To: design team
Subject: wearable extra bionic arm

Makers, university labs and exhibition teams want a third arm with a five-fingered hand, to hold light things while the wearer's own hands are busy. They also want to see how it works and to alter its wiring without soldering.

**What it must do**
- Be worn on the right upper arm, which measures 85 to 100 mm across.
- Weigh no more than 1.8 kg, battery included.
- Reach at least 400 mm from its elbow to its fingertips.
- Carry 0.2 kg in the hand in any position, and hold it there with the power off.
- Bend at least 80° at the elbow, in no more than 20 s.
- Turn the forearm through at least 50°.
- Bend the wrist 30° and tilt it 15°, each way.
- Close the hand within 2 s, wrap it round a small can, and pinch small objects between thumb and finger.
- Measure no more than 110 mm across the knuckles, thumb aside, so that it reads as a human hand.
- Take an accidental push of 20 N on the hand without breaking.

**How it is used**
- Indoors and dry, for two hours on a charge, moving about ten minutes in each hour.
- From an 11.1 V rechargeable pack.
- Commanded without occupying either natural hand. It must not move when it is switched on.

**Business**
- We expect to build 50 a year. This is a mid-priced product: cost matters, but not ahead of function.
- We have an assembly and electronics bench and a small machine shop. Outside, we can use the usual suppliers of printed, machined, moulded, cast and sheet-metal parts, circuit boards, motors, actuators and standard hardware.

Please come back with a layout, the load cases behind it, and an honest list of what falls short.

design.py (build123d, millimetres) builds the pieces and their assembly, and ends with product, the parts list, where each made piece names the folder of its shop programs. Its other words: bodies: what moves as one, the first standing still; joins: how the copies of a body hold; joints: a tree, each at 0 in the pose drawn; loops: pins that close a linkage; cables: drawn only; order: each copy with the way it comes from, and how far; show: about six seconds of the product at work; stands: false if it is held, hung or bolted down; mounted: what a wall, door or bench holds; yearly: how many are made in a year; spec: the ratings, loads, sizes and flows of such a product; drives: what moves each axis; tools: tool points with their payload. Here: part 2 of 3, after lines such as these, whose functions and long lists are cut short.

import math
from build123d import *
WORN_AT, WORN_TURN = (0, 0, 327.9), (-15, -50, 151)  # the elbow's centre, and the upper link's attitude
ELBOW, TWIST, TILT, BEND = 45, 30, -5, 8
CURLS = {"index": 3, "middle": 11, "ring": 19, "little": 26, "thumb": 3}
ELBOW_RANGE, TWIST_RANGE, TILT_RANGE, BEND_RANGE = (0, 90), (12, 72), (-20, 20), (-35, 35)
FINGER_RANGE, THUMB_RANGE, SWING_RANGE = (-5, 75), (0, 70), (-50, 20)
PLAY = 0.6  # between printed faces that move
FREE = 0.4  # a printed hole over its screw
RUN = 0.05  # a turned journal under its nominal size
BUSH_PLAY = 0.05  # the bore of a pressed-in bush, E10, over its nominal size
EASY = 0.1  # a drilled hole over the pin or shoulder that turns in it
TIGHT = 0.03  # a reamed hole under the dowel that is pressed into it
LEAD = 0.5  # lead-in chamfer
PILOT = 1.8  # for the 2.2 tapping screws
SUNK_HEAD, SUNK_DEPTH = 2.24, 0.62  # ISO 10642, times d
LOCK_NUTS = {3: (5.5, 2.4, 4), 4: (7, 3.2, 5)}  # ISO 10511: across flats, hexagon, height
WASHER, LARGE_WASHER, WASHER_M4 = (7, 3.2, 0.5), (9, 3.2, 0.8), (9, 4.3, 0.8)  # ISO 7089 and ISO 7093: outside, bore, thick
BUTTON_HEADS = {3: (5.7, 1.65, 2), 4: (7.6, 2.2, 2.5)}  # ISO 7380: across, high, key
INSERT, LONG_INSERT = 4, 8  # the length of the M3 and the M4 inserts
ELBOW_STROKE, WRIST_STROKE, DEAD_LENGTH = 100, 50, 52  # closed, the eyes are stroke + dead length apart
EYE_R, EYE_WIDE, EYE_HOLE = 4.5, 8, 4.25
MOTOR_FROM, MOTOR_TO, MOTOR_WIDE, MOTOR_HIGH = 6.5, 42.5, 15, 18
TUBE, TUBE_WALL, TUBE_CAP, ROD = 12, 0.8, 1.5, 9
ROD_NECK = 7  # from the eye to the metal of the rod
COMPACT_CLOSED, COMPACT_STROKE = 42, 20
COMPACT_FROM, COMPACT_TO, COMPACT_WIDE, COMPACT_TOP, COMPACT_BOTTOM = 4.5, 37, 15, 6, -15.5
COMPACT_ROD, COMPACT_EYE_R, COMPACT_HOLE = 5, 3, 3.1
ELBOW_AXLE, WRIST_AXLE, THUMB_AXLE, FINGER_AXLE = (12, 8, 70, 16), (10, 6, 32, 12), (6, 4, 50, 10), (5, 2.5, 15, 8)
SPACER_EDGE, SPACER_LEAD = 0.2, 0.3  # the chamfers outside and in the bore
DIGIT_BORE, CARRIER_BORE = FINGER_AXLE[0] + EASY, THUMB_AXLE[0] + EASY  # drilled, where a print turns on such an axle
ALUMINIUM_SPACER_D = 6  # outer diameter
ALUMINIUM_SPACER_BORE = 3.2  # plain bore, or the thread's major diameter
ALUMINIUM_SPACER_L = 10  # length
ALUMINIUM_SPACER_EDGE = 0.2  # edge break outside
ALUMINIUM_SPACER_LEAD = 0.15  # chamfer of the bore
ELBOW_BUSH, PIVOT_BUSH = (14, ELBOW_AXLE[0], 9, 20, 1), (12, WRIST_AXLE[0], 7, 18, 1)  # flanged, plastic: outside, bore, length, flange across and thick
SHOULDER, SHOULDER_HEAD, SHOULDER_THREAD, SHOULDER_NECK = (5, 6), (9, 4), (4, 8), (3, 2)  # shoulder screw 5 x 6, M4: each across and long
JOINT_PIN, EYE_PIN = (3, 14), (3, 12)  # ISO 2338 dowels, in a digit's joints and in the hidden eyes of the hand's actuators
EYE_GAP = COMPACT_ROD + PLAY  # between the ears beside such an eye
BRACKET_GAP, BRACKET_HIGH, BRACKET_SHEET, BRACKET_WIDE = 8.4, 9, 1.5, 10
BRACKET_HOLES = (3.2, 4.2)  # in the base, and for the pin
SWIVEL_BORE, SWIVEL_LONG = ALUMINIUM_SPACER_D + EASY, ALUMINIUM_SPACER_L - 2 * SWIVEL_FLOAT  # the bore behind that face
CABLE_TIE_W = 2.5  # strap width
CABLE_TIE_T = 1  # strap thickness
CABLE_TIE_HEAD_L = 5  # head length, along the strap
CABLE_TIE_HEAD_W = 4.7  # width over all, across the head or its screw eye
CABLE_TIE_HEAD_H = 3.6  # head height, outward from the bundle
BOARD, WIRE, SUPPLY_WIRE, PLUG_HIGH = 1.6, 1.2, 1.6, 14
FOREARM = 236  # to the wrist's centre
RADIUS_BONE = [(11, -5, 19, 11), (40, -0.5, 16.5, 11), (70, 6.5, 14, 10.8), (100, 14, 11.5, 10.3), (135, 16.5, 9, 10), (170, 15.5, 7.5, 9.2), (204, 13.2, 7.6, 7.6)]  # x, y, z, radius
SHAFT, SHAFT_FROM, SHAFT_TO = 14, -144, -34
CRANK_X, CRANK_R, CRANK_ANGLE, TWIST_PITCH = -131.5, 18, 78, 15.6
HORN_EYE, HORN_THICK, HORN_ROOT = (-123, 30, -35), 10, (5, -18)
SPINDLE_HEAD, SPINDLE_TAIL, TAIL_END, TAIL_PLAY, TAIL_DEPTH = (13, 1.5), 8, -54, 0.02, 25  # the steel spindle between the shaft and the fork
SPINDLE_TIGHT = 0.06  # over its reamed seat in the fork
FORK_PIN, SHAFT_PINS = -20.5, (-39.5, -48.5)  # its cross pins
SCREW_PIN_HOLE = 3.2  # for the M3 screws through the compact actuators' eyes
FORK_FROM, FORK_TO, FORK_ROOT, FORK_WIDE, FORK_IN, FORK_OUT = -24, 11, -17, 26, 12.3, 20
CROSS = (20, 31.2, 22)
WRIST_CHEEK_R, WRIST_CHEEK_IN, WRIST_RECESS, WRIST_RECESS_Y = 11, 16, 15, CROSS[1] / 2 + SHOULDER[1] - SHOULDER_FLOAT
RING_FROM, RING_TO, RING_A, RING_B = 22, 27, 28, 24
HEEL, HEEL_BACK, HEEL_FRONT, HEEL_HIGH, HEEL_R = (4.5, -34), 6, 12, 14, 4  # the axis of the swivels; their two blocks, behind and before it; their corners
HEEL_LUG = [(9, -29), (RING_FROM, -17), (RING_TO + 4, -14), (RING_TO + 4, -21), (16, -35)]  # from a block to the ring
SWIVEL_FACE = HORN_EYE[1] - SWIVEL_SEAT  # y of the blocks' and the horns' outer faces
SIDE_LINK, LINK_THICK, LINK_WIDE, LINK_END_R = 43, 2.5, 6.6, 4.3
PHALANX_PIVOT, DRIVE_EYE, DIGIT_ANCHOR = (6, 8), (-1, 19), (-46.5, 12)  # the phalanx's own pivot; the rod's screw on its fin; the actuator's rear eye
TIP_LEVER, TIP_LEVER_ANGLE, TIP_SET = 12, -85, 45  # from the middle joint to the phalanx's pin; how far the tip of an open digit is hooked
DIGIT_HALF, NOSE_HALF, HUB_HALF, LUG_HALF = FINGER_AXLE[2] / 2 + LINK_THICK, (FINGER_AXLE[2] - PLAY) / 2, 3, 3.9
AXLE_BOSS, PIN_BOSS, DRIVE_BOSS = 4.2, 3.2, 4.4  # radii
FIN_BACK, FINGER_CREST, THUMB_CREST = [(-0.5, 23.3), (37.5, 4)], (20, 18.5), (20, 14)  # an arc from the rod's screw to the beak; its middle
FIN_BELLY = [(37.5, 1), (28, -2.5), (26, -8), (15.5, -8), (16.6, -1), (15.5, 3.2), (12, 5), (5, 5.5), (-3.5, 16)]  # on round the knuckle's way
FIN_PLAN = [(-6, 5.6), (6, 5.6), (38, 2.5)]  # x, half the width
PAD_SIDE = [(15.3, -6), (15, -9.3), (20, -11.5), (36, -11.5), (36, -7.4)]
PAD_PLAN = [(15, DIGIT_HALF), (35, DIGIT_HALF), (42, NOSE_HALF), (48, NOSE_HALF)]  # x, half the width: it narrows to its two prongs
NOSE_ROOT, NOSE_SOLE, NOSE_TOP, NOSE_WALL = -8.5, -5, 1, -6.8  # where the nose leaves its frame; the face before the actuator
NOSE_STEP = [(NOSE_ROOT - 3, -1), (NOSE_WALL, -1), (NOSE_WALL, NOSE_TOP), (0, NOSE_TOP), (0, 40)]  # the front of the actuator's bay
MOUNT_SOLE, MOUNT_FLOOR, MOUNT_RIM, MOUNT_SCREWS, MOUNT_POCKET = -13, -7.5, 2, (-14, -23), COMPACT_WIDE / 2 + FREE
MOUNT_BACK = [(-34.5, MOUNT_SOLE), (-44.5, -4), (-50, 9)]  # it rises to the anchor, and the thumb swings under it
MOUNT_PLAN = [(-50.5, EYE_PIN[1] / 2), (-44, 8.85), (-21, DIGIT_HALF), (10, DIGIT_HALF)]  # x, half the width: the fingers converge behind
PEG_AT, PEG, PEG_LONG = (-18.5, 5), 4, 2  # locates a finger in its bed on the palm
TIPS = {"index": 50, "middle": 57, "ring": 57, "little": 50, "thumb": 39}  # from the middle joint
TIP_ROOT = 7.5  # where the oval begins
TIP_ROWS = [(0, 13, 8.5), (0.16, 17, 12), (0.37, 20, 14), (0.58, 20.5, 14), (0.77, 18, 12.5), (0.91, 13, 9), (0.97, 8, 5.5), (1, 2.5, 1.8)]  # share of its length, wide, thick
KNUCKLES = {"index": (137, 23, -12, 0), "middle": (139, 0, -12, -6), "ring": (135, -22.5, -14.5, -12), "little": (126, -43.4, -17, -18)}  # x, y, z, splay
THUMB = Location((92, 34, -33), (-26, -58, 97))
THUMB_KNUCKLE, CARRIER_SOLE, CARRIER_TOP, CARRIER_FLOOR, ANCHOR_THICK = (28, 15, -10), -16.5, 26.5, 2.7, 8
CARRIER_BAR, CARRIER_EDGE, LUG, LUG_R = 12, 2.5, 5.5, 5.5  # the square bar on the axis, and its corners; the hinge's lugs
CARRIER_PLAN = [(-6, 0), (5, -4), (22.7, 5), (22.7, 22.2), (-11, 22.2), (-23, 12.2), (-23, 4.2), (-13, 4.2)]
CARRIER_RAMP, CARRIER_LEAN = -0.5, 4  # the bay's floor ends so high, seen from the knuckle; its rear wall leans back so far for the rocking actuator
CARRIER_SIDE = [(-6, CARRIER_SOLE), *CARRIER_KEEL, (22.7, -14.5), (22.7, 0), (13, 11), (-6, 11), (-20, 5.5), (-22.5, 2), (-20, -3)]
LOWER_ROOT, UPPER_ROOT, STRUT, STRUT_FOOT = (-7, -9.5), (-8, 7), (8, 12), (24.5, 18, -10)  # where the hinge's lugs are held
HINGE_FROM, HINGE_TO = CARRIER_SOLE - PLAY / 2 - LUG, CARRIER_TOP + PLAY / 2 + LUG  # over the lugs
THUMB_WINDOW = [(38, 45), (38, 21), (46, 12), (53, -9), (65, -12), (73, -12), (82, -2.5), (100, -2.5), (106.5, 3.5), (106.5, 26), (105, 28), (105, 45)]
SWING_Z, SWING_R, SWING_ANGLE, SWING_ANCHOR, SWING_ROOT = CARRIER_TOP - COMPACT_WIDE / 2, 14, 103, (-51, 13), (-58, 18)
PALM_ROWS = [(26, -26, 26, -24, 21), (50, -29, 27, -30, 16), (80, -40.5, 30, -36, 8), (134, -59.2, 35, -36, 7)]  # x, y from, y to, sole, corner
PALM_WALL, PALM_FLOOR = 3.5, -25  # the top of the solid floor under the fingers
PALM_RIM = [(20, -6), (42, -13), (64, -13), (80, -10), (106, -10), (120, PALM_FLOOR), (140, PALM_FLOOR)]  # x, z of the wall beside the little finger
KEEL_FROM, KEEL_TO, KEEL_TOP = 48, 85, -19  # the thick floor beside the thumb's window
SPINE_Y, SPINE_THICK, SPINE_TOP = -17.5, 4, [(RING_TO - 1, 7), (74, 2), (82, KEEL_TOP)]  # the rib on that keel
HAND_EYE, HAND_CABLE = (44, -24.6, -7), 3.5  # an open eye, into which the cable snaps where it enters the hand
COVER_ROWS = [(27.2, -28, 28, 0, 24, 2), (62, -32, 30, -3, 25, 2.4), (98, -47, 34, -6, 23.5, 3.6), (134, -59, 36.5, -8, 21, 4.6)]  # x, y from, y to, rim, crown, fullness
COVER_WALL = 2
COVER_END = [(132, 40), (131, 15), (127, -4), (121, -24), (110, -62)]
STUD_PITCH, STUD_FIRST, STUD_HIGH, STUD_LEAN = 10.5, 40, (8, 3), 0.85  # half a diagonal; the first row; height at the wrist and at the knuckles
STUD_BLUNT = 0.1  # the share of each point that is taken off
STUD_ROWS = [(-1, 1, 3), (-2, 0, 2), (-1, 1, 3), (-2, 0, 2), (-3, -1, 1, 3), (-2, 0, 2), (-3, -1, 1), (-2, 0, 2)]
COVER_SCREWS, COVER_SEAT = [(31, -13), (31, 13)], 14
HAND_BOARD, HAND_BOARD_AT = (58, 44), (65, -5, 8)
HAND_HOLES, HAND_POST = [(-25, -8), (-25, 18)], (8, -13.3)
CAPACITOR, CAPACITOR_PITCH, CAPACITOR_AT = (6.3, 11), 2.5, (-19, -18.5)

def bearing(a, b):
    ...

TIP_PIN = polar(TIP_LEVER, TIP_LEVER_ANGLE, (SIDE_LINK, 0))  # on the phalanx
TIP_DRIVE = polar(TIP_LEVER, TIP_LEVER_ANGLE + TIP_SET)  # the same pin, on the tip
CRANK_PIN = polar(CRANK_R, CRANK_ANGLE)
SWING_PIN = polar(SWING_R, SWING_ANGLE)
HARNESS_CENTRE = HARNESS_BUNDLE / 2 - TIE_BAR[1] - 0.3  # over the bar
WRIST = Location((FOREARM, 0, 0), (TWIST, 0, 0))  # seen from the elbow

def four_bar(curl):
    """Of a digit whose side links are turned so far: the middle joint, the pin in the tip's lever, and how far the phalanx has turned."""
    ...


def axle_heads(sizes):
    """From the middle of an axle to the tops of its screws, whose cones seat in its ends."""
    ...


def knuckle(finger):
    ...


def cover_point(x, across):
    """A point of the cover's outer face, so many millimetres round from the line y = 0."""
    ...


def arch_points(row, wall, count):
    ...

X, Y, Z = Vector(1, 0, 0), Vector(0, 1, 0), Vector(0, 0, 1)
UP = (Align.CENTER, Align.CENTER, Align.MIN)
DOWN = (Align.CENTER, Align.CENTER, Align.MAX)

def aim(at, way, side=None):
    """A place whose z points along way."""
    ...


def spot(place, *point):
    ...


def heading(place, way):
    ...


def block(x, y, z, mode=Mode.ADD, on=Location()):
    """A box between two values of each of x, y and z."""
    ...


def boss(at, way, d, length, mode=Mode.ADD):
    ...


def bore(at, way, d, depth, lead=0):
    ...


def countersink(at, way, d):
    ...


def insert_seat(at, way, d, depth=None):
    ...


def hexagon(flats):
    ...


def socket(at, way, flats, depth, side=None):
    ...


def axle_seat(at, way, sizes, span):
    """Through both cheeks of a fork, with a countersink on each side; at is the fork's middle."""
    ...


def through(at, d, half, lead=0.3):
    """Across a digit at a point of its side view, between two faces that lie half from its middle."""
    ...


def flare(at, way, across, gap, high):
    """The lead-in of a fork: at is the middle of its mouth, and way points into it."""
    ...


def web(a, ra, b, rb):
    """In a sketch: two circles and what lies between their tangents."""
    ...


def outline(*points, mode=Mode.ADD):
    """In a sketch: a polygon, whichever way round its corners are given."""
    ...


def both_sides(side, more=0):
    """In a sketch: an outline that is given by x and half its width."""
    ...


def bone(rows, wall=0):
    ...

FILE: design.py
def make_shaft():
    inner = TWIST_PITCH / 2 - COMPACT_ROD / 2 - PLAY
    x, _, z = HORN_EYE
    half, notch = HORN_THICK / 2, SWIVEL_FACE - SWIVEL_LONG
    with BuildPart() as shaft:
        with BuildSketch(Plane.YZ.offset(CRANK_X)):  # crank
            web((0, 0), 6, CRANK_PIN, 4)
        extrude(amount=inner, both=True)
        with BuildSketch(Plane.YZ.offset(x)) as horns:  # the anchors of the wrist actuators, with their nuts between them
            side = [(HORN_ROOT[0], 0), HORN_ROOT, (SWIVEL_FACE, z + half), (SWIVEL_FACE, z - half), (notch, z - half), (notch, z + half)]
            outline(*side, *[(-y, high) for y, high in side[::-1]])
            fillet([v for v in horns.vertices() if abs(v.X) < 6 and v.Y < -5], 5)
        extrude(amount=half, both=True)
        with BuildSketch(Plane.XZ):  # rib against the actuators' push
            outline((x, z + half), (x + half, z + half), (x + 34, -5), (x, -5))
        extrude(amount=2.5, both=True)
        for limit in TWIST_RANGE:  # relief for the radius at each end of the travel
            add(bone(RADIUS_BONE, -2 * PLAY).moved(Location((FOREARM, 0, 0), (limit, 0, 0)).inverse()), mode=Mode.SUBTRACT)
        boss((SHAFT_FROM, 0, 0), X, SHAFT, SHAFT_TO - SHAFT_FROM)
        ends = shaft.faces().filter_by(Axis.X).sort_by(Axis.X)
        chamfer(ends[0].edges() + ends[-1].edges(), LEAD)
        bore((CRANK_X - 10, *CRANK_PIN), X, SCREW_PIN_HOLE, 20)
        for s in (1, -1):
            bore((x, s * SWIVEL_FACE, z), -s * Y, SWIVEL_BORE, SWIVEL_LONG, LEAD)
        insert_seat((SHAFT_FROM, 0, 0), X, 4, LONG_INSERT + 1.2)
        bore((SHAFT_TO, 0, 0), -X, SPINDLE_TAIL, TAIL_DEPTH, LEAD)
        for x in SHAFT_PINS:
            bore((x, 0, SHAFT / 2), -Z, 3, SHAFT)
    return shaft.part


# ======== wrist ========

def make_fork():
    with BuildPart() as fork:
        block((FORK_FROM, FORK_TO), (-FORK_WIDE / 2, FORK_WIDE / 2), (-FORK_OUT, FORK_OUT))
        fillet(fork.edges().filter_by(Axis.X), 4)
        chamfer(fork.faces().sort_by(Axis.X)[-1].edges(), 1)
        block((FORK_ROOT, FORK_TO), (-FORK_WIDE, FORK_WIDE), (-FORK_IN, FORK_IN), Mode.SUBTRACT)
        flare((FORK_TO, 0, 0), -X, Z, 2 * FORK_IN, FORK_WIDE)
        bore((FORK_ROOT, 0, 0), -X, PIVOT_BUSH[1], FORK_ROOT - FORK_FROM, LEAD)
        bore((FORK_PIN, FORK_WIDE / 2, 0), -Y, 3, FORK_WIDE, 0.3)
        axle_seat((0, 0, 0), Z, WRIST_AXLE, 2 * FORK_OUT)
    return fork.part


def spindle_profile():
    """Diameter and x, from the tail to the head: a push fit in the shaft, the journal, and a press fit in the fork."""
    tail, journal, seat, (head, thick) = SPINDLE_TAIL - TAIL_PLAY, PIVOT_BUSH[1] - RUN, PIVOT_BUSH[1] + SPINDLE_TIGHT, SPINDLE_HEAD
    return [(tail - 2 * LEAD, TAIL_END), (tail, TAIL_END + LEAD), (tail, SHAFT_TO), (journal - 0.6, SHAFT_TO), (journal, SHAFT_TO + 0.3),
            (journal, FORK_FROM), (seat, FORK_FROM + 0.3), (seat, FORK_ROOT), (head, FORK_ROOT), (head, FORK_ROOT + thick)]


def make_spindle():
    with BuildPart() as spindle:
        with BuildSketch():
            outline((TAIL_END, 0), *[(x, d / 2) for d, x in spindle_profile()], (FORK_ROOT + SPINDLE_HEAD[1], 0))
        revolve(axis=Axis.X)
        bore((FORK_PIN, SHAFT / 2, 0), -Y, 3, SHAFT)
        for x in SHAFT_PINS:
            bore((x, 0, SHAFT / 2), -Z, 3, SHAFT)
    return spindle.part


def make_cross():
    with BuildPart() as cross:
        Box(*CROSS)
        fillet(cross.edges().filter_by(Axis.Y), 2)
        chamfer(cross.faces().filter_by(Axis.Y).edges(), 1)
        for s in (1, -1):
            bore((0, 0, s * CROSS[2] / 2), -s * Z, PIVOT_BUSH[0], CROSS[2] / 2, LEAD)
            insert_seat((0, s * CROSS[1] / 2, 0), -s * Y, 4, CROSS[1] / 2)
    return cross.part


# ======== hand ========

def dish(wall):
    with BuildPart(mode=Mode.PRIVATE) as body:
        for x, y0, y1, sole, corner in PALM_ROWS:
            with BuildSketch(Plane.YZ.offset(x)):
                with Locations(((y0 + y1) / 2, sole + 30)):
                    RectangleRounded(y1 - y0 - 2 * wall, 60 - 2 * wall, corner - wall)
        loft(ruled=True)
    return body.part


def make_palm():
    """A dish with a window for the thumb. A keel, its rib and the wall beside the little finger carry the fingers' plate past that window."""
    sole, (low, high) = PALM_ROWS[-1][3], (HINGE_FROM + LUG, HINGE_TO - LUG)
    with BuildPart() as plate:
        add(dish(0))
        with BuildPart(mode=Mode.PRIVATE) as hollow:
            add(dish(PALM_WALL))
            with BuildSketch(Plane.XZ):
                outline((KEEL_FROM - 12, sole), (KEEL_FROM - 12, PALM_FLOOR), (KEEL_FROM, KEEL_TOP), (KEEL_TO, KEEL_TOP), (KEEL_TO, PALM_FLOOR), (140, PALM_FLOOR), (140, sole))
            extrude(amount=70, both=True, mode=Mode.SUBTRACT)
        add(hollow.part, mode=Mode.SUBTRACT)
        with BuildSketch(Plane.XZ):
            outline(*PALM_RIM, (140, 60), (20, 60))
        extrude(amount=70, both=True, mode=Mode.SUBTRACT)
        with BuildSketch(Plane.XY.offset(-40)):
            ends = [spot(knuckle(f), NOSE_ROOT, y, 0) for f in KNUCKLES for y in (DIGIT_HALF, -DIGIT_HALF)]
            outline((ends[0].X, 45), *[(p.X, p.Y) for p in ends], (ends[-1].X - 3, -62), (150, -62), (150, 45))
            outline(*THUMB_WINDOW)
        extrude(amount=50, mode=Mode.SUBTRACT)
        block((KEEL_TO, 140), (-20, 45), (PALM_FLOOR, 0), Mode.SUBTRACT)
    with BuildPart() as palm:
        with BuildSketch(Plane.XZ):  # cheeks
            Circle(WRIST_CHEEK_R)
            outline((0, -WRIST_CHEEK_R), (RING_FROM, -14), (RING_FROM, 14), (0, WRIST_CHEEK_R))
        extrude(amount=RING_A, both=True)
        block((-20, RING_FROM), (-WRIST_CHEEK_IN, WRIST_CHEEK_IN), (-20, 20), Mode.SUBTRACT)
        with BuildSketch(Plane.YZ):
            Ellipse(RING_A - 0.7, RING_B - 0.7)
        extrude(amount=RING_TO, both=True, mode=Mode.INTERSECT)
        with BuildSketch(Plane.YZ.offset(RING_FROM)):  # ring
            Ellipse(RING_A, RING_B)
            Ellipse(WRIST_CHEEK_IN - 1, 12, mode=Mode.SUBTRACT)
        extrude(amount=RING_TO - RING_FROM)
        with BuildSketch(Plane.YZ.offset((RING_FROM + RING_TO) / 2)):  # its seam
            Ellipse(RING_A + 1, RING_B + 1)
            Ellipse(RING_A - 0.5, RING_B - 0.5, mode=Mode.SUBTRACT)
        extrude(amount=0.4, both=True, mode=Mode.SUBTRACT)
        add(plate.part)
        with BuildSketch(Plane.XZ.offset(-SPINE_Y)):
            outline(*SPINE_TOP, (KEEL_FROM, KEEL_TOP - 2), (RING_TO - 1, -14))
        extrude(amount=SPINE_THICK / 2, both=True)
        for s in (1, -1):  # the heel: a block for each swivel, on a lug of the ring
            with BuildSketch(Plane.XZ.offset(s * SWIVEL_FACE)):
                with Locations((HEEL[0] - HEEL_BACK, HEEL[1])):
                    RectangleRounded(HEEL_BACK + HEEL_FRONT, HEEL_HIGH, HEEL_R, align=(Align.MIN, Align.CENTER))
            extrude(amount=-s * SWIVEL_LONG)
            with BuildSketch(Plane.XZ.offset(s * (SWIVEL_FACE - 1.5))):
                outline(*HEEL_LUG)
            extrude(amount=s * (1.5 - SWIVEL_LONG))
        for s in (1, -1):
            bore((HEEL[0], s * SWIVEL_FACE, HEEL[1]), -s * Y, SWIVEL_BORE, SWIVEL_LONG, LEAD)
            bore((0, s * WRIST_RECESS_Y, 0), -s * Y, SHOULDER[0] + EASY, WRIST_RECESS_Y, LEAD)
            bore((0, s * WRIST_RECESS_Y, 0), s * Y, WRIST_RECESS, 8)
        flare((-WRIST_CHEEK_R, 0, 0), X, Y, 2 * WRIST_CHEEK_IN, 2 * WRIST_CHEEK_R)
        for z, root in ((HINGE_FROM, LOWER_ROOT), (high, UPPER_ROOT)):  # the thumb's hinge
            with BuildSketch(Plane(THUMB).offset(z)):
                web((0, 0), LUG_R, root, LUG_R - 0.5)
            extrude(amount=LUG)
        start = spot(THUMB, *UPPER_ROOT, high + LUG / 2)  # a strut ties the upper lug to the ring
        with Locations(aim(start, Vector(STRUT_FOOT) - start)):
            Cone(STRUT[0] / 2, STRUT[1] / 2, (Vector(STRUT_FOOT) - start).length, align=UP)
        with BuildSketch(Plane.XY.offset(sole)):
            outline((106, 20), (126, 20), (125, 33), (114, 38), (106, 36))
        extrude(amount=PALM_FLOOR - sole - 2)
        with BuildSketch(Plane.YZ.offset(HAND_EYE[0])):
            web(HAND_EYE[1:], 4.2, (SPINE_Y - 1, HAND_EYE[2] - 3), 2.5)
            with Locations(HAND_EYE[1:]):
                Circle(HAND_CABLE / 2 + FREE, mode=Mode.SUBTRACT)
                Rectangle(HAND_CABLE - FREE, 6, align=(Align.CENTER, Align.MIN), mode=Mode.SUBTRACT)
        extrude(amount=2, both=True)
        for finger in KNUCKLES:  # a bed for each finger
            at = knuckle(finger)
            with BuildSketch(Plane(at).offset(MOUNT_SOLE)):
                both_sides(MOUNT_PLAN, FREE)
                outline((MOUNT_PLAN[0][0], 0), (MOUNT_PLAN[0][0], 12), (10, 15), (10, 0))
            extrude(amount=30, mode=Mode.SUBTRACT)
            bore(spot(at, *PEG_AT, MOUNT_SOLE), -Z, PEG + FREE, PEG_LONG + 0.3, 0.3)
            for x in MOUNT_SCREWS:
                bore(spot(at, x, 0, MOUNT_SOLE), -Z, 3 + FREE, 12)
                bore(spot(at, x, 0, MOUNT_SOLE - 3), -Z, 6.2, 30)
        bore(spot(THUMB, 0, 0, low), heading(THUMB, Z), CARRIER_BAR * math.sqrt(2), high - low)
        axle_seat(spot(THUMB, 0, 0, (low + high) / 2), heading(THUMB, Z), THUMB_AXLE, HINGE_TO - HINGE_FROM)
        with BuildPart(mode=Mode.PRIVATE) as ears:  # the anchor of the swing actuator, on the rib
            for s in (1, -1):
                with BuildSketch(Plane(THUMB).offset(SWING_Z + s * EYE_GAP / 2)):
                    web(SWING_ANCHOR, PIN_BOSS + 0.3, SWING_ROOT, PIN_BOSS + 1.5)
                extrude(amount=s * (EYE_PIN[1] - EYE_GAP) / 2)
            split(bisect_by=Plane.XZ.offset(-SPINE_Y), keep=Keep.BOTTOM)
        add(ears.part)
        bore(spot(THUMB, *SWING_ANCHOR, SWING_Z + EYE_PIN[1] / 2), heading(THUMB, -Z), EYE_PIN[0], EYE_PIN[1], 0.3)
        for x, y in COVER_SCREWS:
            block((RING_TO - 1, x + 3.5), (y - 3.5, y + 3.5), (COVER_SEAT - 7, COVER_SEAT))
            bore((x, y, COVER_SEAT), -Z, PILOT, 7, 0.3)
        for x, y in HAND_HOLES:  # ledges for the board
            top = Vector(HAND_BOARD_AT) + (x, y, 0)
            block((RING_TO - 1, top.X + 3), (top.Y - 3.5, top.Y + 3.5), (top.Z - 7, top.Z))
            bore(top, -Z, PILOT, 7, 0.3)
        top = Vector(HAND_BOARD_AT) + HAND_POST  # the post under the board and the cover
        boss(top, -Z, 7.4, top.Z - PALM_FLOOR)
        bore(top, -Z, 2.6, 50)
        bore(top - 3 * Z, -Z, 4.8, 50)
    return palm.part


def vault(wall):
    with BuildPart(mode=Mode.PRIVATE) as body:
        for row in COVER_ROWS:
            with BuildSketch(Plane.YZ.offset(row[0])):
                with BuildLine():
                    arch = Spline(*arch_points(row, wall, 12))
                    Polyline(arch @ 0, arch @ 0 - (0, 6 + wall), arch @ 1 - (0, 6 + wall), arch @ 1)
                make_face()
        loft()
    return body.part


def stud(x, across, high):
    """A four-sided scale whose point leans toward the wrist."""
    half = STUD_PITCH + 0.5
    corners = [cover_point(x - half, across), cover_point(x, across - half), cover_point(x + half, across), cover_point(x, across + half)]
    middle = (corners[0] + corners[2]) / 2
    out = (corners[2] - corners[0]).cross(corners[3] - corners[1]).normalized()
    corners = [c - out * 0.15 for c in corners]
    points = (middle + out * high + (corners[0] - middle) * STUD_LEAN, middle - out * 9)
    sharp = Solid(Shell([Face(Wire.make_polygon([a, b, p])) for a, b in zip(corners, corners[1:] + corners[:1]) for p in points]))
    return sharp.split(Plane(points[0] - out * STUD_BLUNT * high, z_dir=out), Keep.BOTTOM)


def make_cover():
    seat = Vector(HAND_BOARD_AT) + (*HAND_POST, BOARD)
    with BuildPart() as bosses:
        boss(seat, Z, 5.5, 20)
        for x, y in COVER_SCREWS:
            boss((x, y, COVER_SEAT), Z, 7, 20)
        add(vault(COVER_WALL / 2), mode=Mode.INTERSECT)
    with BuildPart() as cover:
        add(vault(0))
        for k, row in enumerate(STUD_ROWS):
            high = STUD_HIGH[0] + (STUD_HIGH[1] - STUD_HIGH[0]) * k / (len(STUD_ROWS) - 1)
            add([stud(STUD_FIRST + k * STUD_PITCH, n * STUD_PITCH, high) for n in row])
        add(vault(COVER_WALL), mode=Mode.SUBTRACT)
        with BuildSketch(Plane.XZ):  # the rim: high on the thumb side, low on the other
            outline((20, 8), (140, 3), (140, -20), (20, -20))
        extrude(amount=-45, mode=Mode.SUBTRACT)
        with BuildSketch(Plane.XZ.offset(16)):  # with a notch for the cable
            outline((20, 8), (32, 8), (37, 17), (79, 18.5), (85, -8), (140, -8), (140, -20), (20, -20))
        extrude(amount=50, mode=Mode.SUBTRACT)
        with BuildSketch():
            outline(*COVER_END, (140, -62), (140, 40))
        extrude(amount=40, both=True, mode=Mode.SUBTRACT)
        add(bosses.part)
        bore(seat, Z, PILOT, 6, 0.3)
        for x, y in COVER_SCREWS:
            bore((x, y, COVER_SEAT), Z, 2.6, 20)
            bore((x, y, COVER_SEAT + 3.5), Z, 4.8, 20)
    return cover.part


def digit_nose():
    """The front of a digit's frame: the knuckle, and over it the two ears between which the phalanx turns."""
    with BuildPart(mode=Mode.PRIVATE) as nose:
        with BuildSketch(Plane.XZ):
            web((0, 0), AXLE_BOSS, PHALANX_PIVOT, PIN_BOSS)
        extrude(amount=NOSE_HALF, both=True)
        with BuildSketch(Plane.XZ):
            Circle(SIDE_LINK)
            Circle(AXLE_BOSS, mode=Mode.SUBTRACT)
        extrude(amount=HUB_HALF + PLAY / 2, both=True, mode=Mode.SUBTRACT)
        with BuildSketch(Plane.XZ):
            outline((NOSE_ROOT, NOSE_SOLE), (-1, -AXLE_BOSS + 0.2), (0, NOSE_TOP), (NOSE_WALL, NOSE_TOP), (NOSE_WALL, -2), (NOSE_ROOT, -2))
        extrude(amount=NOSE_HALF, both=True)
        flare((PHALANX_PIVOT[0] + PIN_BOSS, 0, PHALANX_PIVOT[1]), -X, Y, 2 * HUB_HALF + PLAY, 2 * PIN_BOSS)
        through((0, 0), DIGIT_BORE, NOSE_HALF)
        through(PHALANX_PIVOT, JOINT_PIN[0] + EASY, NOSE_HALF)
    return nose.part

def make_mount():
    """A channel that cradles a finger's actuator, with its anchor behind and the nose in front."""
    ax, az = DIGIT_ANCHOR
    back, front = ax + COMPACT_FROM - 0.5, -LINK_END_R - 1
    with BuildPart() as mount:
        with BuildSketch(Plane.XZ):
            outline(*MOUNT_BACK, (ax, az), (back + 1, az - 4), (ax + 16, MOUNT_RIM), (front, MOUNT_RIM), (front, NOSE_SOLE + 0.5), (NOSE_ROOT, NOSE_SOLE), (NOSE_ROOT, MOUNT_SOLE))
        extrude(amount=DIGIT_HALF, both=True)
        with BuildSketch():
            both_sides(MOUNT_PLAN)
        extrude(amount=40, both=True, mode=Mode.INTERSECT)
        bore((ax, -DIGIT_HALF, az), Y, 2 * PIN_BOSS, 2 * DIGIT_HALF)
        with BuildSketch(Plane.XZ):  # the anchor's ears
            web(DIGIT_ANCHOR, PIN_BOSS + 0.3, (ax + 1, az - 9), PIN_BOSS)
        extrude(amount=EYE_PIN[1] / 2, both=True)
        with BuildSketch(Plane.XZ):
            outline((back - 0.5, 30), (back - 0.3, az), (back + 1, -3.5), (back + 5, MOUNT_FLOOR), (NOSE_ROOT - 9, MOUNT_FLOOR), *NOSE_STEP)
        extrude(amount=MOUNT_POCKET, both=True, mode=Mode.SUBTRACT)
        block((ax - 5, ax + 5), (-EYE_GAP / 2, EYE_GAP / 2), (az - 4, 30), Mode.SUBTRACT)
        flare((ax, 0, az + PIN_BOSS + 0.3), -Z, Y, EYE_GAP, 2 * PIN_BOSS)
        add(digit_nose())
        through(DIGIT_ANCHOR, EYE_PIN[0] - TIGHT, EYE_PIN[1] / 2)
        boss((*PEG_AT, MOUNT_SOLE), -Z, PEG, PEG_LONG)
        chamfer(mount.faces().sort_by(Axis.Z)[0].edges(), 0.3)
        for x in MOUNT_SCREWS:
            insert_seat((x, 0, MOUNT_SOLE), Z, 3)
    return mount.part


def make_carrier():
    """The thumb's base: a block on a square bar, which the swing actuator turns. The thumb's own actuator is let into its far side."""
    x, y, z = THUMB_KNUCKLE
    anchor, floor = (x + DIGIT_ANCHOR[0], z + DIGIT_ANCHOR[1]), CARRIER_SOLE + CARRIER_FLOOR
    back = anchor[0] + COMPACT_FROM - 0.5
    with BuildPart() as carrier:
        with BuildSketch(Plane.XZ):
            outline(*CARRIER_SIDE)
        extrude(amount=30, both=True)
        with BuildSketch():
            outline(*CARRIER_PLAN)
        extrude(amount=30, both=True, mode=Mode.INTERSECT)
        with BuildSketch(Plane.XZ.offset(MOUNT_POCKET - y)):  # the actuator's bay
            front = [(x + a, z + b) for a, b in ((NOSE_WALL, CARRIER_RAMP), *NOSE_STEP[2:])]
            outline((back - CARRIER_LEAN, 30), (back - 0.3, anchor[1]), (back + 0.3, -3), (-30, -3), (-30, -30), (-5, -30), (-5, floor), *front)
        extrude(amount=-20, mode=Mode.SUBTRACT)
        block((-30, back + 2), (y - EYE_GAP / 2, 30), (floor, 30), Mode.SUBTRACT)
        with BuildSketch(Plane.XY.offset(CARRIER_SOLE)):
            RectangleRounded(CARRIER_BAR, CARRIER_BAR, CARRIER_EDGE)
        extrude(amount=CARRIER_TOP - CARRIER_SOLE)
        for s in (1, -1):  # the crank's two ears
            with BuildSketch(Plane.XY.offset(SWING_Z + s * EYE_GAP / 2)):
                web((0, 0), CARRIER_BAR / 2 - 0.5, SWING_PIN, PIN_BOSS + 0.3)
            extrude(amount=s * (EYE_PIN[1] - EYE_GAP) / 2)
        add(digit_nose().moved(Pos(THUMB_KNUCKLE)))
        bore((anchor[0], y - EYE_GAP / 2, anchor[1]), -Y, SCREW_PIN_HOLE, y, 0.3)
        bore((*SWING_PIN, SWING_Z + EYE_PIN[1] / 2), -Z, EYE_PIN[0] - TIGHT, EYE_PIN[1], 0.3)
        bore((0, 0, CARRIER_TOP), -Z, CARRIER_BORE, CARRIER_TOP - CARRIER_SOLE, LEAD)
    return carrier.part


def phalanx(crest):
    """A deep fin, on whose top corner the rod works, over a broad pad that ends in two prongs for the tip."""
    with BuildPart(mode=Mode.PRIVATE) as fin:
        with BuildSketch(Plane.XZ):
            with BuildLine():
                ThreePointArc(FIN_BACK[0], crest, FIN_BACK[-1])
                Polyline(FIN_BACK[-1], *FIN_BELLY, FIN_BACK[0])
            make_face()
            web(DRIVE_EYE, DRIVE_BOSS, PHALANX_PIVOT, PIN_BOSS)
        extrude(amount=DIGIT_HALF, both=True)
        with BuildSketch():
            both_sides(FIN_PLAN)
        extrude(amount=30, both=True, mode=Mode.INTERSECT)
        for s in (1, -1):  # room for the nose's ears
            with BuildSketch(Plane.XZ.offset(s * HUB_HALF)):
                web(PHALANX_PIVOT, PIN_BOSS + PLAY, (11.5, 0), AXLE_BOSS + PLAY)
                web(PHALANX_PIVOT, PIN_BOSS + PLAY, (0, 0), AXLE_BOSS + PLAY)
            extrude(amount=s * DIGIT_HALF, mode=Mode.SUBTRACT)
        with BuildSketch(Plane.XZ):  # way for the rod
            ahead = DRIVE_EYE[0] + COMPACT_EYE_R + PLAY
            outline((ahead, 30), (ahead, DRIVE_EYE[1] - 1), (-0.5, 4), (-10, 4), (-10, 30))
        extrude(amount=EYE_GAP / 2, both=True, mode=Mode.SUBTRACT)
    with BuildPart() as body:
        with BuildSketch(Plane.XZ):
            outline(*PAD_SIDE)
            web((33, -9.3), 2, TIP_PIN, PIN_BOSS)
        extrude(amount=DIGIT_HALF, both=True)
        with BuildSketch():
            both_sides(PAD_PLAN)
        extrude(amount=30, both=True, mode=Mode.INTERSECT)
        block((PAD_SIDE[-1][0], 50), (-LUG_HALF - PLAY / 2, LUG_HALF + PLAY / 2), (-20, 0), Mode.SUBTRACT)
        flare((TIP_PIN[0] + PIN_BOSS, 0, TIP_PIN[1]), -X, Y, 2 * LUG_HALF + PLAY, 2 * PIN_BOSS)
        add(fin.part)
        through(PHALANX_PIVOT, JOINT_PIN[0] - TIGHT, HUB_HALF)
        through(TIP_PIN, JOINT_PIN[0] + EASY, NOSE_HALF)
        through(DRIVE_EYE, SCREW_PIN_HOLE, FIN_PLAN[0][1], 0)
        countersink((DRIVE_EYE[0], FIN_PLAN[0][1], DRIVE_EYE[1]), -Y, 3)
    return body.part


def make_phalanx():
    return phalanx(FINGER_CREST)


def make_thumb_phalanx():
    return phalanx(THUMB_CREST)


def make_link():
    """One on each side of a digit, from the knuckle to the middle joint; it lies on z = 0."""
    d = FINGER_AXLE[1]
    with BuildPart() as link:
        with BuildSketch():
            Rectangle(SIDE_LINK, LINK_WIDE)
            with GridLocations(SIDE_LINK, 1, 2, 1):
                Circle(LINK_END_R)
        extrude(amount=LINK_THICK)
        for x in (SIDE_LINK / 2, -SIDE_LINK / 2):
            bore((x, 0, 0), Z, d + FREE, LINK_THICK)
            countersink((x, 0, LINK_THICK), -Z, d)
    return link.part


def tip(length):
    with BuildPart() as tip:
        for share, wide, thick in TIP_ROWS:
            with BuildSketch(Plane.YZ.offset(TIP_ROOT + share * (length - TIP_ROOT))):
                Ellipse(wide / 2, thick / 2)
        loft()
        with BuildSketch(Plane.XZ):  # the neck
            web((0, 0), AXLE_BOSS, (10, 0), 2.2)
        extrude(amount=NOSE_HALF, both=True)
        with BuildSketch(Plane.XZ):  # the lever
            web((0, 0), AXLE_BOSS - 0.5, TIP_DRIVE, PIN_BOSS)
            web((13, 0), PIN_BOSS, TIP_DRIVE, PIN_BOSS - 0.2)
            outline((0, 0), TIP_DRIVE, (13, 0))
        extrude(amount=LUG_HALF, both=True)
        through((0, 0), DIGIT_BORE, NOSE_HALF)
        through(TIP_DRIVE, JOINT_PIN[0] - TIGHT, LUG_HALF)
    return tip.part


def make_short_fingertip():
    return tip(TIPS["index"])


def make_long_fingertip():
    return tip(TIPS["middle"])


def make_thumb_tip():
    return tip(TIPS["thumb"])


# ======== brackets ========

def make_bracket():
    t = BRACKET_SHEET
    with BuildPart() as bracket:
        with BuildSketch(Plane.XZ):
            with Locations((-BRACKET_HIGH, 0)):
                RectangleRounded(30, BRACKET_GAP + 2 * t, 2 * t, align=(Align.MIN, Align.CENTER))
            with Locations((t - BRACKET_HIGH, 0)):
                RectangleRounded(40, BRACKET_GAP, t, align=(Align.MIN, Align.CENTER), mode=Mode.SUBTRACT)
        extrude(amount=BRACKET_WIDE, both=True)
        with BuildSketch():
            Circle(BRACKET_WIDE / 2)
            Rectangle(2 * BRACKET_HIGH, BRACKET_WIDE, align=(Align.MAX, Align.CENTER))
            Circle(BRACKET_HOLES[1] / 2, mode=Mode.SUBTRACT)
        extrude(amount=10, both=True, mode=Mode.INTERSECT)
        bore((-BRACKET_HIGH, 0, 0), X, BRACKET_HOLES[0], t)
    return bracket.part


# ======== bought actuators ========

def actuator_motor(stroke):
    """Rear eye, the case of motor and gearbox, and the guide that lines the tube and caps it."""
    end, inside = MOTOR_TO + stroke, TUBE - 2 * TUBE_WALL
    with BuildPart() as motor:
        with BuildSketch(Plane.YZ.offset(MOTOR_FROM)):
            with Locations(((MOTOR_HIGH - MOTOR_WIDE) / 2, 0)):
                RectangleRounded(MOTOR_HIGH, MOTOR_WIDE, 1.5)
        extrude(amount=MOTOR_TO - MOTOR_FROM)
        with BuildSketch(*[Plane.YZ.offset(MOTOR_TO - back) for back in (8, 5.5, 3)]):  # the grooves round the case's end
            Rectangle(30, 30)
            with Locations(((MOTOR_HIGH - MOTOR_WIDE) / 2, 0)):
                RectangleRounded(MOTOR_HIGH - 0.8, MOTOR_WIDE - 0.8, 1.2, mode=Mode.SUBTRACT)
        extrude(amount=0.6, mode=Mode.SUBTRACT)
        with BuildSketch():
            Circle(EYE_R)
            Rectangle(MOTOR_FROM, 2 * EYE_R, align=(Align.MIN, Align.CENTER))
            Circle(EYE_HOLE / 2, mode=Mode.SUBTRACT)
        extrude(amount=EYE_WIDE / 2, both=True)
        block((MOTOR_TO, end), (-inside / 2, inside / 2), (-inside / 2, inside / 2))
        with BuildSketch(Plane.YZ.offset(end)):
            RectangleRounded(TUBE, TUBE, 1)
        extrude(amount=TUBE_CAP)
        bore((end + TUBE_CAP, 0, 0), -X, ROD + 0.2, stroke + 12)
        for x in (MOTOR_FROM + 3, MOTOR_TO - 11):
            for s in (1, -1):
                bore((x, 8, s * MOTOR_WIDE / 2), -s * Z, 2.5, 0.8)
    return motor.part


def actuator_tube(stroke):
    with BuildPart() as tube:
        with BuildSketch(Plane.YZ.offset(MOTOR_TO)):
            RectangleRounded(TUBE, TUBE, 1)
            Rectangle(TUBE - 2 * TUBE_WALL, TUBE - 2 * TUBE_WALL, mode=Mode.SUBTRACT)
        extrude(amount=stroke)
        bore((MOTOR_TO + stroke - 4, 0, -TUBE), Z, 2.5, 2 * TUBE)
    return tube.part


def actuator_rod(stroke):
    """Origin at the front eye."""
    with BuildPart() as rod:
        boss((-ROD_NECK, 0, 0), -X, ROD, stroke + 13)
        bore((-ROD_NECK, 0, 0), -X, 6, 5)
    return rod.part


def make_actuator_eye():
    with BuildPart() as eye:
        with BuildSketch():
            Circle(EYE_R - 0.5)
            Rectangle(ROD_NECK - 2, 2 * EYE_R - 1, align=(Align.MAX, Align.CENTER))
        extrude(amount=EYE_WIDE / 2, both=True)
        boss((-ROD_NECK, 0, 0), X, ROD - 1.2, 2)
        boss((-ROD_NECK, 0, 0), -X, 6, 5)
        bore((0, 0, -EYE_WIDE), Z, EYE_HOLE, 2 * EYE_WIDE)
    return eye.part


def make_elbow_motor():
    return actuator_motor(ELBOW_STROKE)


def make_elbow_tube():
    return actuator_tube(ELBOW_STROKE)


def make_elbow_rod():
    return actuator_rod(ELBOW_STROKE)


def make_wrist_motor():
    return actuator_motor(WRIST_STROKE)


def make_wrist_tube():
    return actuator_tube(WRIST_STROKE)


def make_wrist_rod():
    return actuator_rod(WRIST_STROKE)


def make_compact_case():
    with BuildPart() as case:
        block((COMPACT_FROM, COMPACT_TO), (-COMPACT_WIDE / 2, COMPACT_WIDE / 2), (COMPACT_BOTTOM, COMPACT_TOP))
        fillet(case.edges().filter_by(Axis.X), 1.5)
        with BuildSketch(Plane.XZ):
            Circle(COMPACT_EYE_R)
            Rectangle(COMPACT_FROM, 2 * COMPACT_EYE_R, align=(Align.MIN, Align.CENTER))
            Circle(COMPACT_HOLE / 2, mode=Mode.SUBTRACT)
        extrude(amount=COMPACT_ROD / 2, both=True)
        way = COMPACT_ROD / 2 + 0.1
        block((COMPACT_FROM + 1.5, COMPACT_TO), (-way, way), (-way, way), Mode.SUBTRACT)
        for s in (1, -1):  # recess for the label
            block((COMPACT_FROM + 2, COMPACT_TO - 2), (s * (COMPACT_WIDE / 2 - 0.3), s * COMPACT_WIDE), (-7, 3.5), Mode.SUBTRACT)
    return case.part


def make_compact_rod():
    """Origin at the front eye."""
    with BuildPart() as rod:
        with BuildSketch(Plane.XZ):
            Circle(COMPACT_EYE_R)
            Rectangle(COMPACT_CLOSED - COMPACT_FROM - 1.5, COMPACT_ROD, align=(Align.MAX, Align.CENTER))
            Circle(COMPACT_HOLE / 2, mode=Mode.SUBTRACT)
        extrude(amount=COMPACT_ROD / 2, both=True)
    return rod.part


# ======== standard parts ========

def make_sunk_screw(d, length):
    with BuildPart() as screw:
        Cylinder(d / 2, length, align=DOWN)
        Cone(d / 2, SUNK_HEAD * d / 2, SUNK_DEPTH * d, align=DOWN)
        socket((0, 0, 0), -Z, {2.5: 1.5, 3: 2, 4: 2.5, 6: 4, 8: 5}[d], 0.44 * d)
    return screw.part


def make_button_screw(d, length):
    across, high, key = BUTTON_HEADS[d]
    with BuildPart() as screw:
        with BuildSketch(Plane.XZ):
            with BuildLine():
                Polyline((0.2 * across, high), (0, high), (0, -length), (d / 2, -length), (d / 2, 0), (across / 2, 0), (across / 2, 0.15 * high))
                RadiusArc((across / 2, 0.15 * high), (0.2 * across, high), -0.6 * across)
            make_face()
        revolve(axis=Axis.Z)
        socket((0, 0, high), -Z, key, 0.6 * high)
    return screw.part


def make_tapping_screw(length):
    with BuildPart() as screw:
        Cylinder(2.1, 1.8, align=UP)
        fillet(screw.edges().group_by(Axis.Z)[-1], 0.8)
        Cylinder(1.1, length - 1.8, align=DOWN)
        with Locations((0, 0, 1.8 - length)):
            Cone(0.2, 1.1, 1.8, align=DOWN)
        for size in ((2, 0.5), (0.5, 2)):
            with Locations((0, 0, 1.8)):
                Box(*size, 1, align=DOWN, mode=Mode.SUBTRACT)
    return screw.part


def make_washer(outside, hole, thick):
    with BuildPart() as washer:
        Cylinder(outside / 2, thick, align=UP)
        bore((0, 0, 0), Z, hole, thick)
    return washer.part


def make_lock_nut(d):
    flats, body, high = LOCK_NUTS[d]
    with BuildPart() as nut:
        extrude(hexagon(flats), body)
        Cylinder(0.47 * flats, high, align=UP)
        fillet(nut.edges().group_by(Axis.Z)[-1], 0.6)
        bore((0, 0, 0), Z, d, high)
    return nut.part


def make_insert(d, length):
    with BuildPart() as insert:
        Cylinder(d / 2 + 0.5, length, align=DOWN)
        bore((0, 0, 0), -Z, d, length)
    return insert.part


def make_dowel(d, long):
    with BuildPart() as dowel:
        Cylinder(d / 2, long, align=UP)
        chamfer(dowel.edges().filter_by(GeomType.CIRCLE), 0.1 * d)
    return dowel.part


def make_spacer(outside, hole, long):
    """Round, and threaded right through; origin in its middle."""
    with BuildPart() as spacer:
        Cylinder(outside / 2, long)
        chamfer(spacer.edges().filter_by(GeomType.CIRCLE), SPACER_EDGE)
        for s in (1, -1):
            bore((0, 0, s * long / 2), -s * Z, hole, long / 2, SPACER_LEAD)
    return spacer.part


def make_aluminium_spacer_sleeve():
    with BuildPart() as sleeve:
        Cylinder(ALUMINIUM_SPACER_D / 2, ALUMINIUM_SPACER_L, align=(Align.CENTER, Align.CENTER, Align.MIN))
        chamfer(sleeve.edges().filter_by(GeomType.CIRCLE), ALUMINIUM_SPACER_EDGE)
        Cylinder(ALUMINIUM_SPACER_BORE / 2, ALUMINIUM_SPACER_L, align=(Align.CENTER, Align.CENTER, Align.MIN), mode=Mode.SUBTRACT)
        chamfer(sleeve.edges().filter_by(GeomType.CIRCLE).sort_by(SortBy.RADIUS)[:2], ALUMINIUM_SPACER_LEAD)
    return sleeve.part


def make_bush(outside, hole, long, flange, thick):
    """The flange's underside lies on z = 0, the body below it."""
    with BuildPart() as bush:
        Cylinder(outside / 2, long - thick, align=DOWN)
        chamfer(bush.edges().group_by(Axis.Z)[0], LEAD)
        Cylinder(flange / 2, thick, align=UP)
        bore((0, 0, thick), -Z, hole + BUSH_PLAY, long, 0.3)
    return bush.part


def make_shoulder_screw():
    """The shoulder's end lies on z = 0, the thread below it."""
    with BuildPart() as screw:
        boss((0, 0, SHOULDER[1]), Z, *SHOULDER_HEAD)
        chamfer(screw.edges().group_by(Axis.Z)[-1], 0.4)
        socket((0, 0, SHOULDER[1] + SHOULDER_HEAD[1]), -Z, 2.5, 2)
        boss((0, 0, 0), Z, *SHOULDER)
        boss((0, 0, 0), -Z, *SHOULDER_NECK)
        boss((0, 0, -SHOULDER_NECK[1]), -Z, SHOULDER_THREAD[0], SHOULDER_THREAD[1] - SHOULDER_NECK[1])
        chamfer(screw.edges().group_by(Axis.Z)[0], 0.4)
    return screw.part


def make_grooved_pin(d, length):
    """Three tapered grooves in its upper half bite into the hole."""
    with BuildPart() as pin:
        Cylinder(d / 2, length, align=UP)
        chamfer(pin.edges().filter_by(GeomType.CIRCLE), 0.1 * d)
        with Locations((0, 0, length / 2)):
            with PolarLocations(d / 2, 3):
                Cone(0.02 * d, 0.07 * d, length / 2, align=UP, mode=Mode.SUBTRACT)
    return pin.part


def make_cable_tie(bundle):
    r = bundle / 2
    with BuildPart() as tie:
        with Locations((-r - CABLE_TIE_T / 2, 0, -r - CABLE_TIE_HEAD_H / 2)):
            Box(CABLE_TIE_HEAD_L, CABLE_TIE_HEAD_W, CABLE_TIE_HEAD_H)
            fillet(tie.edges().filter_by(Axis.Z), CABLE_TIE_HEAD_L / 5)
            fillet(tie.faces().sort_by(Axis.Z)[0].edges(), CABLE_TIE_T / 3)
            Box(CABLE_TIE_T * 2, CABLE_TIE_W + 0.6, CABLE_TIE_HEAD_H, mode=Mode.SUBTRACT)  # the slot for the tail
            Box(CABLE_TIE_T, CABLE_TIE_W, CABLE_TIE_HEAD_H)  # the tail, cut flush
        with BuildSketch(Plane.XZ):  # the strap leaves the head sideways and comes back down into it
            Circle(r + CABLE_TIE_T)
            with Locations((-(r + CABLE_TIE_T) / 2, -(r + CABLE_TIE_T) / 2)):
                Rectangle(r + CABLE_TIE_T, r + CABLE_TIE_T)
            Circle(r, mode=Mode.SUBTRACT)
            with Locations((-r / 2, -r / 2)):
                Rectangle(r, r, mode=Mode.SUBTRACT)
        extrude(amount=CABLE_TIE_W / 2, both=True)
    return tie.part


# ======== where everything stands, how it moves and how it goes together ========

UPPER = Location(WORN_AT, WORN_TURN)
FORE = UPPER * Rot(0, 0, ELBOW)
TURNED = FORE * WRIST
CROSSED = TURNED * Rot(0, 0, TILT)
HAND = CROSSED * Rot(0, BEND, 0)

places, bodies, joins, joints, loops, drives = {}, {"frame": []}, [], [], [], []


def copy(piece, body, place):
    places.setdefault(piece, []).append(place)
    name = f"{piece}-{len(places[piece])}"
    bodies.setdefault(body, []).append(name)
    return name


def put(names, way=None, travel=0):
    step = {"put": [names] if isinstance(names, str) else names}
    return step if way is None else {**step, "from": way, "travel": travel}


def group(name, steps, way, travel):
    return [{"group": name, "steps": steps}, put("@" + name, way, travel)]


def fit(piece, body, link, at, out, travel, into=None, side=None):
    """A screw, nut, insert or bush whose z points along out, the way from which it comes."""
    name = copy(piece, body, link * aim(at, out, side))
    if into:
        joins.append([name, into, "press"])  # inserts are melted in, and plugs stick in spring contacts
    return put(name, heading(link, out), travel)


def axle_name(sizes):
    return f"Threaded spacer M{sizes[1]}x{sizes[2]}"


def axle_screws(sizes, heads, body, link, at, out):
    return [fit(f"Sunk screw M{sizes[1]}x{sizes[3]}", body, link, Vector(at) + out * s * heads, out * s, sizes[3] + 4) for s in (-1, 1)]


def pivot(sizes, body, link, at, out):
    """An axle, greased and pushed in from the side of out, and the screw in each of its ends: the heads seat in the axle and only touch the printed cheeks."""
    return [fit(axle_name(sizes), body, link, at, out, sizes[2] + 8), *axle_screws(sizes, axle_heads(sizes), body, link, at, out)]


def pinned(sizes, body, link, at, out, into):
    """A dowel with its middle at at, pressed in from the side of out."""
    d, long = sizes
    return fit(f"Dowel {d}x{long}", body, link, Vector(at) - out * long / 2, out, long + 2, into)


def screw_pin(screw, body, link, head, out, grip):
    """An M3 screw as the pin of an eye; its lock nut is run up until it touches."""
    return [fit(screw, body, link, head, out, 19), fit("Lock nut M3", body, link, Vector(head) - out * grip, -out, 7)]


def bolted(screw, body, link, at, out, travel):
    """An M4 screw on its washer."""
    return [fit("Washer M4", body, link, at, out, travel), fit(screw, body, link, Vector(at) + out * WASHER_M4[2], out, travel)]


def hinge(name, on, moves, place, axis, limits=None, drawn=0):
    joints.append({"name": name, "type": "hinge", "on": on, "moves": moves, "at": place.position, "axis": heading(place, axis)})
    if limits:
        joints[-1]["range"] = [limit - drawn for limit in limits]


def ram(name, case, eye, closed, stroke):
    """The slide of an actuator's rod."""
    out = (eye - case.position).length - closed
    joints.append({"name": name + " stroke", "type": "slide", "on": name + " case", "moves": name + " rod", "at": eye, "axis": heading(case, X), "range": [-out, stroke - out]})


CASES = {}
TIP_NAMES = {TIPS["index"]: "Short fingertip", TIPS["middle"]: "Long fingertip", TIPS["thumb"]: "Thumb tip"}


def tube_actuator(kind, name, on, rear, eye, pin, works, stroke, front_pin=None):
    """front_pin: the axis of an eye that turns in the rod's thread, by the degree or two that the wrist's tilt asks."""
    case = CASES[name] = aim(rear, pin, eye - rear)
    rod, end = aim(eye, pin, eye - rear), "end" if front_pin else "rod"
    hinge(name + " eye", on, name + " case", case, Z)
    ram(name, case, eye, stroke + DEAD_LENGTH, stroke)
    if front_pin:
        hinge(name + " roll", name + " rod", name + " end", rod, X)
    axis, ears = front_pin or pin, (EYE_WIDE / 2, -EYE_WIDE / 2) if front_pin else (0,)  # a wrist eye's one pin is given at both its ears
    loops.extend({"between": [f"{name} {end}", works], "at": eye + axis * side, "axis": axis} for side in ears)
    parts = ("motor", "case", case), ("tube", "case", case), ("rod", "rod", rod), ("eye", end, aim(eye, axis, eye - rear))
    return [copy(f"{kind} actuator {part}", f"{name} {body}", place) for part, body, place in parts]


def compact_actuator(name, on, rear, eye, pin, works):
    along = (eye - rear).normalized()
    case = CASES[name] = aim(rear, along.cross(pin), along)
    hinge(name + " eye", on, name + " case", case, Y)
    ram(name, case, eye, COMPACT_CLOSED, COMPACT_STROKE)
    loops.append({"between": [name + " rod", works], "at": eye, "axis": pin})
    return [copy("Compact actuator case", name + " case", case), copy("Compact actuator rod", name + " rod", aim(eye, along.cross(pin), along))]


def bracket(body, place, bolt):
    return [put(copy("Actuator bracket", body, place), heading(place, X), 12), fit(bolt, body, place, (BRACKET_SHEET - BRACKET_HIGH, 0, 0), X, 22)]


def swivel(body, place):
    """A bracket that its screw clamps to a sleeve and a large washer; the sleeve, greased, turns in the printed bore."""
    back = -BRACKET_HIGH - ALUMINIUM_SPACER_L
    washer, nut = fit("Large washer M3", body, place, (back, 0, 0), -X, 7), fit("Lock nut M3", body, place, (back - LARGE_WASHER[2], 0, 0), -X, 6)
    return [fit("Spacer M3x10", body, place, (back, 0, 0), X, 12), *bracket(body, place, "Button screw M3x18"), washer, nut]


def eye_pin(body, place, head):
    """Through a bracket, with its head on the side of z that is named."""
    side = Z * head * (BRACKET_GAP / 2 + BRACKET_SHEET)
    screw, nut = fit("Button screw M4x18", body, place, side, Z * head, 19), fit("Lock nut M4", body, place, -side, -Z * head, 7)
    return [screw, {"put": nut["put"], "path": [nut["from"] * nut["travel"], heading(place, X) * 25]}]


def cable_tie(body, link, at, way, wall, up):
    """Drawn tight on a cable behind the wall that it passes, against a pull"""
    return {"put": [copy("Cable tie", body, link * aim(Vector(at) + way * (wall + CABLE_TIE_HEAD_W / 2), up, up.cross(way)))], "in_place": "tied"}


def harness_tie(body, on, anchor):
    """Round the leads and the bar of their anchor, whose top lies at the origin"""
    tie = copy("Harness tie", body, anchor * aim(Z * HARNESS_CENTRE, X, -Z))
    joins.append([tie, on, "tie"])
    return {"put": [tie], "in_place": "tied"}


def drive(joint, unit, rated, speed, shared=None):
    """rated: the actuators' full force on the shortest lever that the range gives; they have no more in reserve."""
    next(j for j in joints if j["name"] == joint)["holds_by"] = unit  # by its gearing and lead screw
    drives.append({"joint": joint, "by": unit, "rated": rated, "peak": rated, "speed": speed, **({"with": shared} if shared else {})})


def digit(name, on, at, limits):
    """One finger or the thumb, on its frame: its actuator, and the steps that follow once this is anchored."""
    def side_view(point, turn=0):
        return Location((point[0], 0, point[1]), (0, turn, 0))

    curl = CURLS[name]
    joint, pin, turn = four_bar(curl)
    links, across = at * Rot(0, curl, 0), heading(at, Y)
    swung = at * side_view(PHALANX_PIVOT, turn) * side_view(PHALANX_PIVOT).inverse()
    tip = at * side_view(joint, TIP_LEVER_ANGLE + TIP_SET - bearing(joint, pin))
    hinge(name, on, name + " links", links, Y, limits, curl)
    hinge(name + " middle joint", name + " links", name + " tip", tip, Y)
    hinge(name + " phalanx pivot", on, name + " phalanx", at * side_view(PHALANX_PIVOT), Y)
    loops.append({"between": [name + " phalanx", name + " tip"], "at": (at * side_view(pin)).position, "axis": across})
    eye, half = swung * side_view(DRIVE_EYE), FIN_PLAN[0][1]
    unit = compact_actuator(name, on, (at * side_view(DIGIT_ANCHOR)).position, eye.position, across, name + " phalanx")
    drive(name, unit, 0.32, 75)
    fin, end = copy("Thumb phalanx" if name == "thumb" else "Phalanx", name + " phalanx", swung), copy(TIP_NAMES[TIPS[name]], name + " tip", tip)
    steps = [put(fin, heading(at, side_view(PHALANX_PIVOT).position), 25), pinned(JOINT_PIN, name + " phalanx", swung, side_view(PHALANX_PIVOT).position, Y, fin),
             *screw_pin("Sunk screw M3x16", name + " phalanx", eye, Y * half, Y, 2 * half),
             put(end, heading(tip, X), 25), pinned(JOINT_PIN, name + " tip", tip, side_view(TIP_DRIVE).position, Y, end),
             *[fit(axle_name(FINGER_AXLE), name + " links", links, (x, 0, 0), Y, FINGER_AXLE[2] + 4) for x in (0, SIDE_LINK)],
             *[fit("Digit link", name + " links", links, (SIDE_LINK / 2, s * FINGER_AXLE[2] / 2, 0), Y * s, 8, side=X) for s in (1, -1)]]
    return unit, steps + [step for x in (0, SIDE_LINK) for step in axle_screws(FINGER_AXLE, DIGIT_HALF, name + " links", links, (x, 0, 0), Y)]


hinge("elbow", "frame", "forearm", FORE, Z, ELBOW_RANGE, ELBOW)
hinge("twist", "forearm", "shaft", TURNED, X, TWIST_RANGE, TWIST)
hinge("wrist tilt", "shaft", "cross", CROSSED, Z, TILT_RANGE, TILT)
hinge("wrist bend", "cross", "hand", HAND, Y, BEND_RANGE, BEND)
# Each wrist axis has its whole range while the other is near straight. They share the rods' 50 mm of stroke, as in any parallel wrist,
# so the controller keeps the rods within it: that leaves the full 20 degrees of tilt up to 27 of bend, 16 at 30, and 10 at 35.
hinge("thumb swing", "hand", "thumb carrier", HAND * THUMB, Z, SWING_RANGE)

# ---- hand ----
palm = copy("Palm", "hand", HAND)
hand_steps = [put(palm)]
for finger in KNUCKLES:
    at = HAND * knuckle(finger)
    mount = copy("Digit mount", "hand", at)
    unit, digit_steps = digit(finger, "hand", at, FINGER_RANGE)
    steps = [put(mount), *[fit("Insert M3", "hand", at, (x, 0, MOUNT_SOLE), -Z, 6, mount) for x in MOUNT_SCREWS], put(unit, heading(at, Z), 35),
             pinned(EYE_PIN, "hand", at, (DIGIT_ANCHOR[0], 0, DIGIT_ANCHOR[1]), Y, mount), *digit_steps]
    hand_steps += [*group(finger, steps, heading(HAND, Z), 50), *[fit("Button screw M3x8", "hand", at, (x, 0, MOUNT_SOLE - 3), -Z, 16) for x in MOUNT_SCREWS]]

base = HAND * THUMB
carrier = copy("Thumb carrier", "thumb carrier", base)
at = base * Pos(THUMB_KNUCKLE)
unit, digit_steps = digit("thumb", "thumb carrier", at, THUMB_RANGE)
head = (DIGIT_ANCHOR[0], -EYE_GAP / 2 - ANCHOR_THICK, DIGIT_ANCHOR[1])
steps = [put(carrier), put(unit, heading(at, Y), 25), *screw_pin("Button screw M3x18", "thumb carrier", at, head, -Y, ANCHOR_THICK + EYE_GAP - PLAY / 4), *digit_steps]
unit = compact_actuator("swing", "hand", spot(base, *SWING_ANCHOR, SWING_Z), spot(base, *SWING_PIN, SWING_Z), heading(base, -Z), "thumb carrier")
drive("thumb swing", unit, 0.5, 65)
# No reamer reaches the swing actuator's anchor: a grooved pin bites into the hole as sintered, and stands out for pliers
hand_steps += [put(unit, heading(base, X), 65), fit("Grooved pin 3x14", "hand", base, (*SWING_ANCHOR, SWING_Z - EYE_PIN[1] / 2), Z, 14, palm),
               *group("thumb", steps, heading(base, X), 70), *pivot(THUMB_AXLE, "hand", base, (0, 0, (HINGE_FROM + HINGE_TO) / 2), -Z),
               pinned(EYE_PIN, "thumb carrier", base, (*SWING_PIN, SWING_Z), Z, carrier)]

HAND_PCB = HAND * Pos(HAND_BOARD_AT)
cover, hand_board, capacitor = copy("Cover", "hand", HAND), copy("Hand board", "hand", HAND_PCB), copy("Capacitor", "hand", HAND_PCB * Pos(*CAPACITOR_AT, BOARD))
joins.append([capacitor, hand_board, "solder"])
hand_steps.append(cable_tie("hand", HAND, HAND_EYE, X, 2, Z))
hand_steps += [*group("hand board", [put(hand_board), put(capacitor, heading(HAND, Z), 10)], heading(HAND, Z), 25), *[fit("Tapping screw 2.2x6.5", "hand", HAND_PCB, (x, y, BOARD), Z, 20) for x, y in HAND_HOLES]]
# The cover goes on last, when the ribbons and the cable are plugged in.
hand_steps += [put(cover, heading(HAND, Z), 40), *[fit("Tapping screw 2.2x9.5", "hand", HAND, (x, y, COVER_SEAT + 3.5), Z, 15) for x, y in COVER_SCREWS],
               fit("Tapping screw 2.2x9.5", "hand", HAND_PCB, (*HAND_POST, -3), -Z, 50)]

# ---- wrist actuators: each swings on a bracket that swivels in the horn, and on another that swivels in the heel ----
horn_steps, wrist_steps, wrist_units = [], [], []
shaft = copy("Twist shaft", "shaft", TURNED)
for name, s in (("radial", 1), ("ulnar", -1)):
    rear, eye = spot(TURNED, HORN_EYE[0], s * HORN_EYE[1], HORN_EYE[2]), spot(HAND, HEEL[0], s * HORN_EYE[1], HEEL[1])
    pin, front_pin = [(eye - rear).cross(heading(link, Y)).normalized() for link in (TURNED, HAND)]
    back, front = aim(rear, pin, heading(TURNED, Y * s)), aim(eye, front_pin, heading(HAND, Y * s))
    hinge(name + " horn", "shaft", name + " rear bracket", back, X)
    hinge(name + " swivel", "hand", name + " front bracket", front, X)
    unit = tube_actuator("Wrist", name, name + " rear bracket", rear, eye, pin * s, name + " front bracket", WRIST_STROKE, front_pin * s)
    wrist_units.append(unit)
    horn_steps += swivel(name + " rear bracket", back)
    hand_steps += swivel(name + " front bracket", front)
    wrist_steps += [put(unit, heading(TURNED, Y * s), 30), *eye_pin(name + " rear bracket", back, -1), *eye_pin(name + " front bracket", front, -1)]
drive("wrist bend", [wrist_units[0][0], wrist_units[0][2]], 2.2, 21, "wrist tilt")  # both actuators work each axis, and the rating is theirs together
drive("wrist tilt", [wrist_units[1][0], wrist_units[1][2]], 2.35, 25, "wrist bend")

cross = copy("Wrist cross", "cross", CROSSED)
steps = [put(cross)]

for s in (1, -1):
    steps += [fit("Pivot bush", "cross", CROSSED, Z * s * CROSS[2] / 2, Z * s, 12, cross), fit("Long insert M4", "cross", CROSSED, Y * s * CROSS[1] / 2, Y * s, 10, cross)]
cross_steps = [*group("cross", steps, heading(TURNED, X), 30), *pivot(WRIST_AXLE, "shaft", TURNED, (0, 0, 0), Z), *group("hand", hand_steps, heading(HAND, X), 40),
               *[fit("Shoulder screw", "cross", CROSSED, Y * s * CROSS[1] / 2, Y * s, 22) for s in (1, -1)]]

# ---- forearm ----
forearm = copy("Forearm", "forearm", FORE)
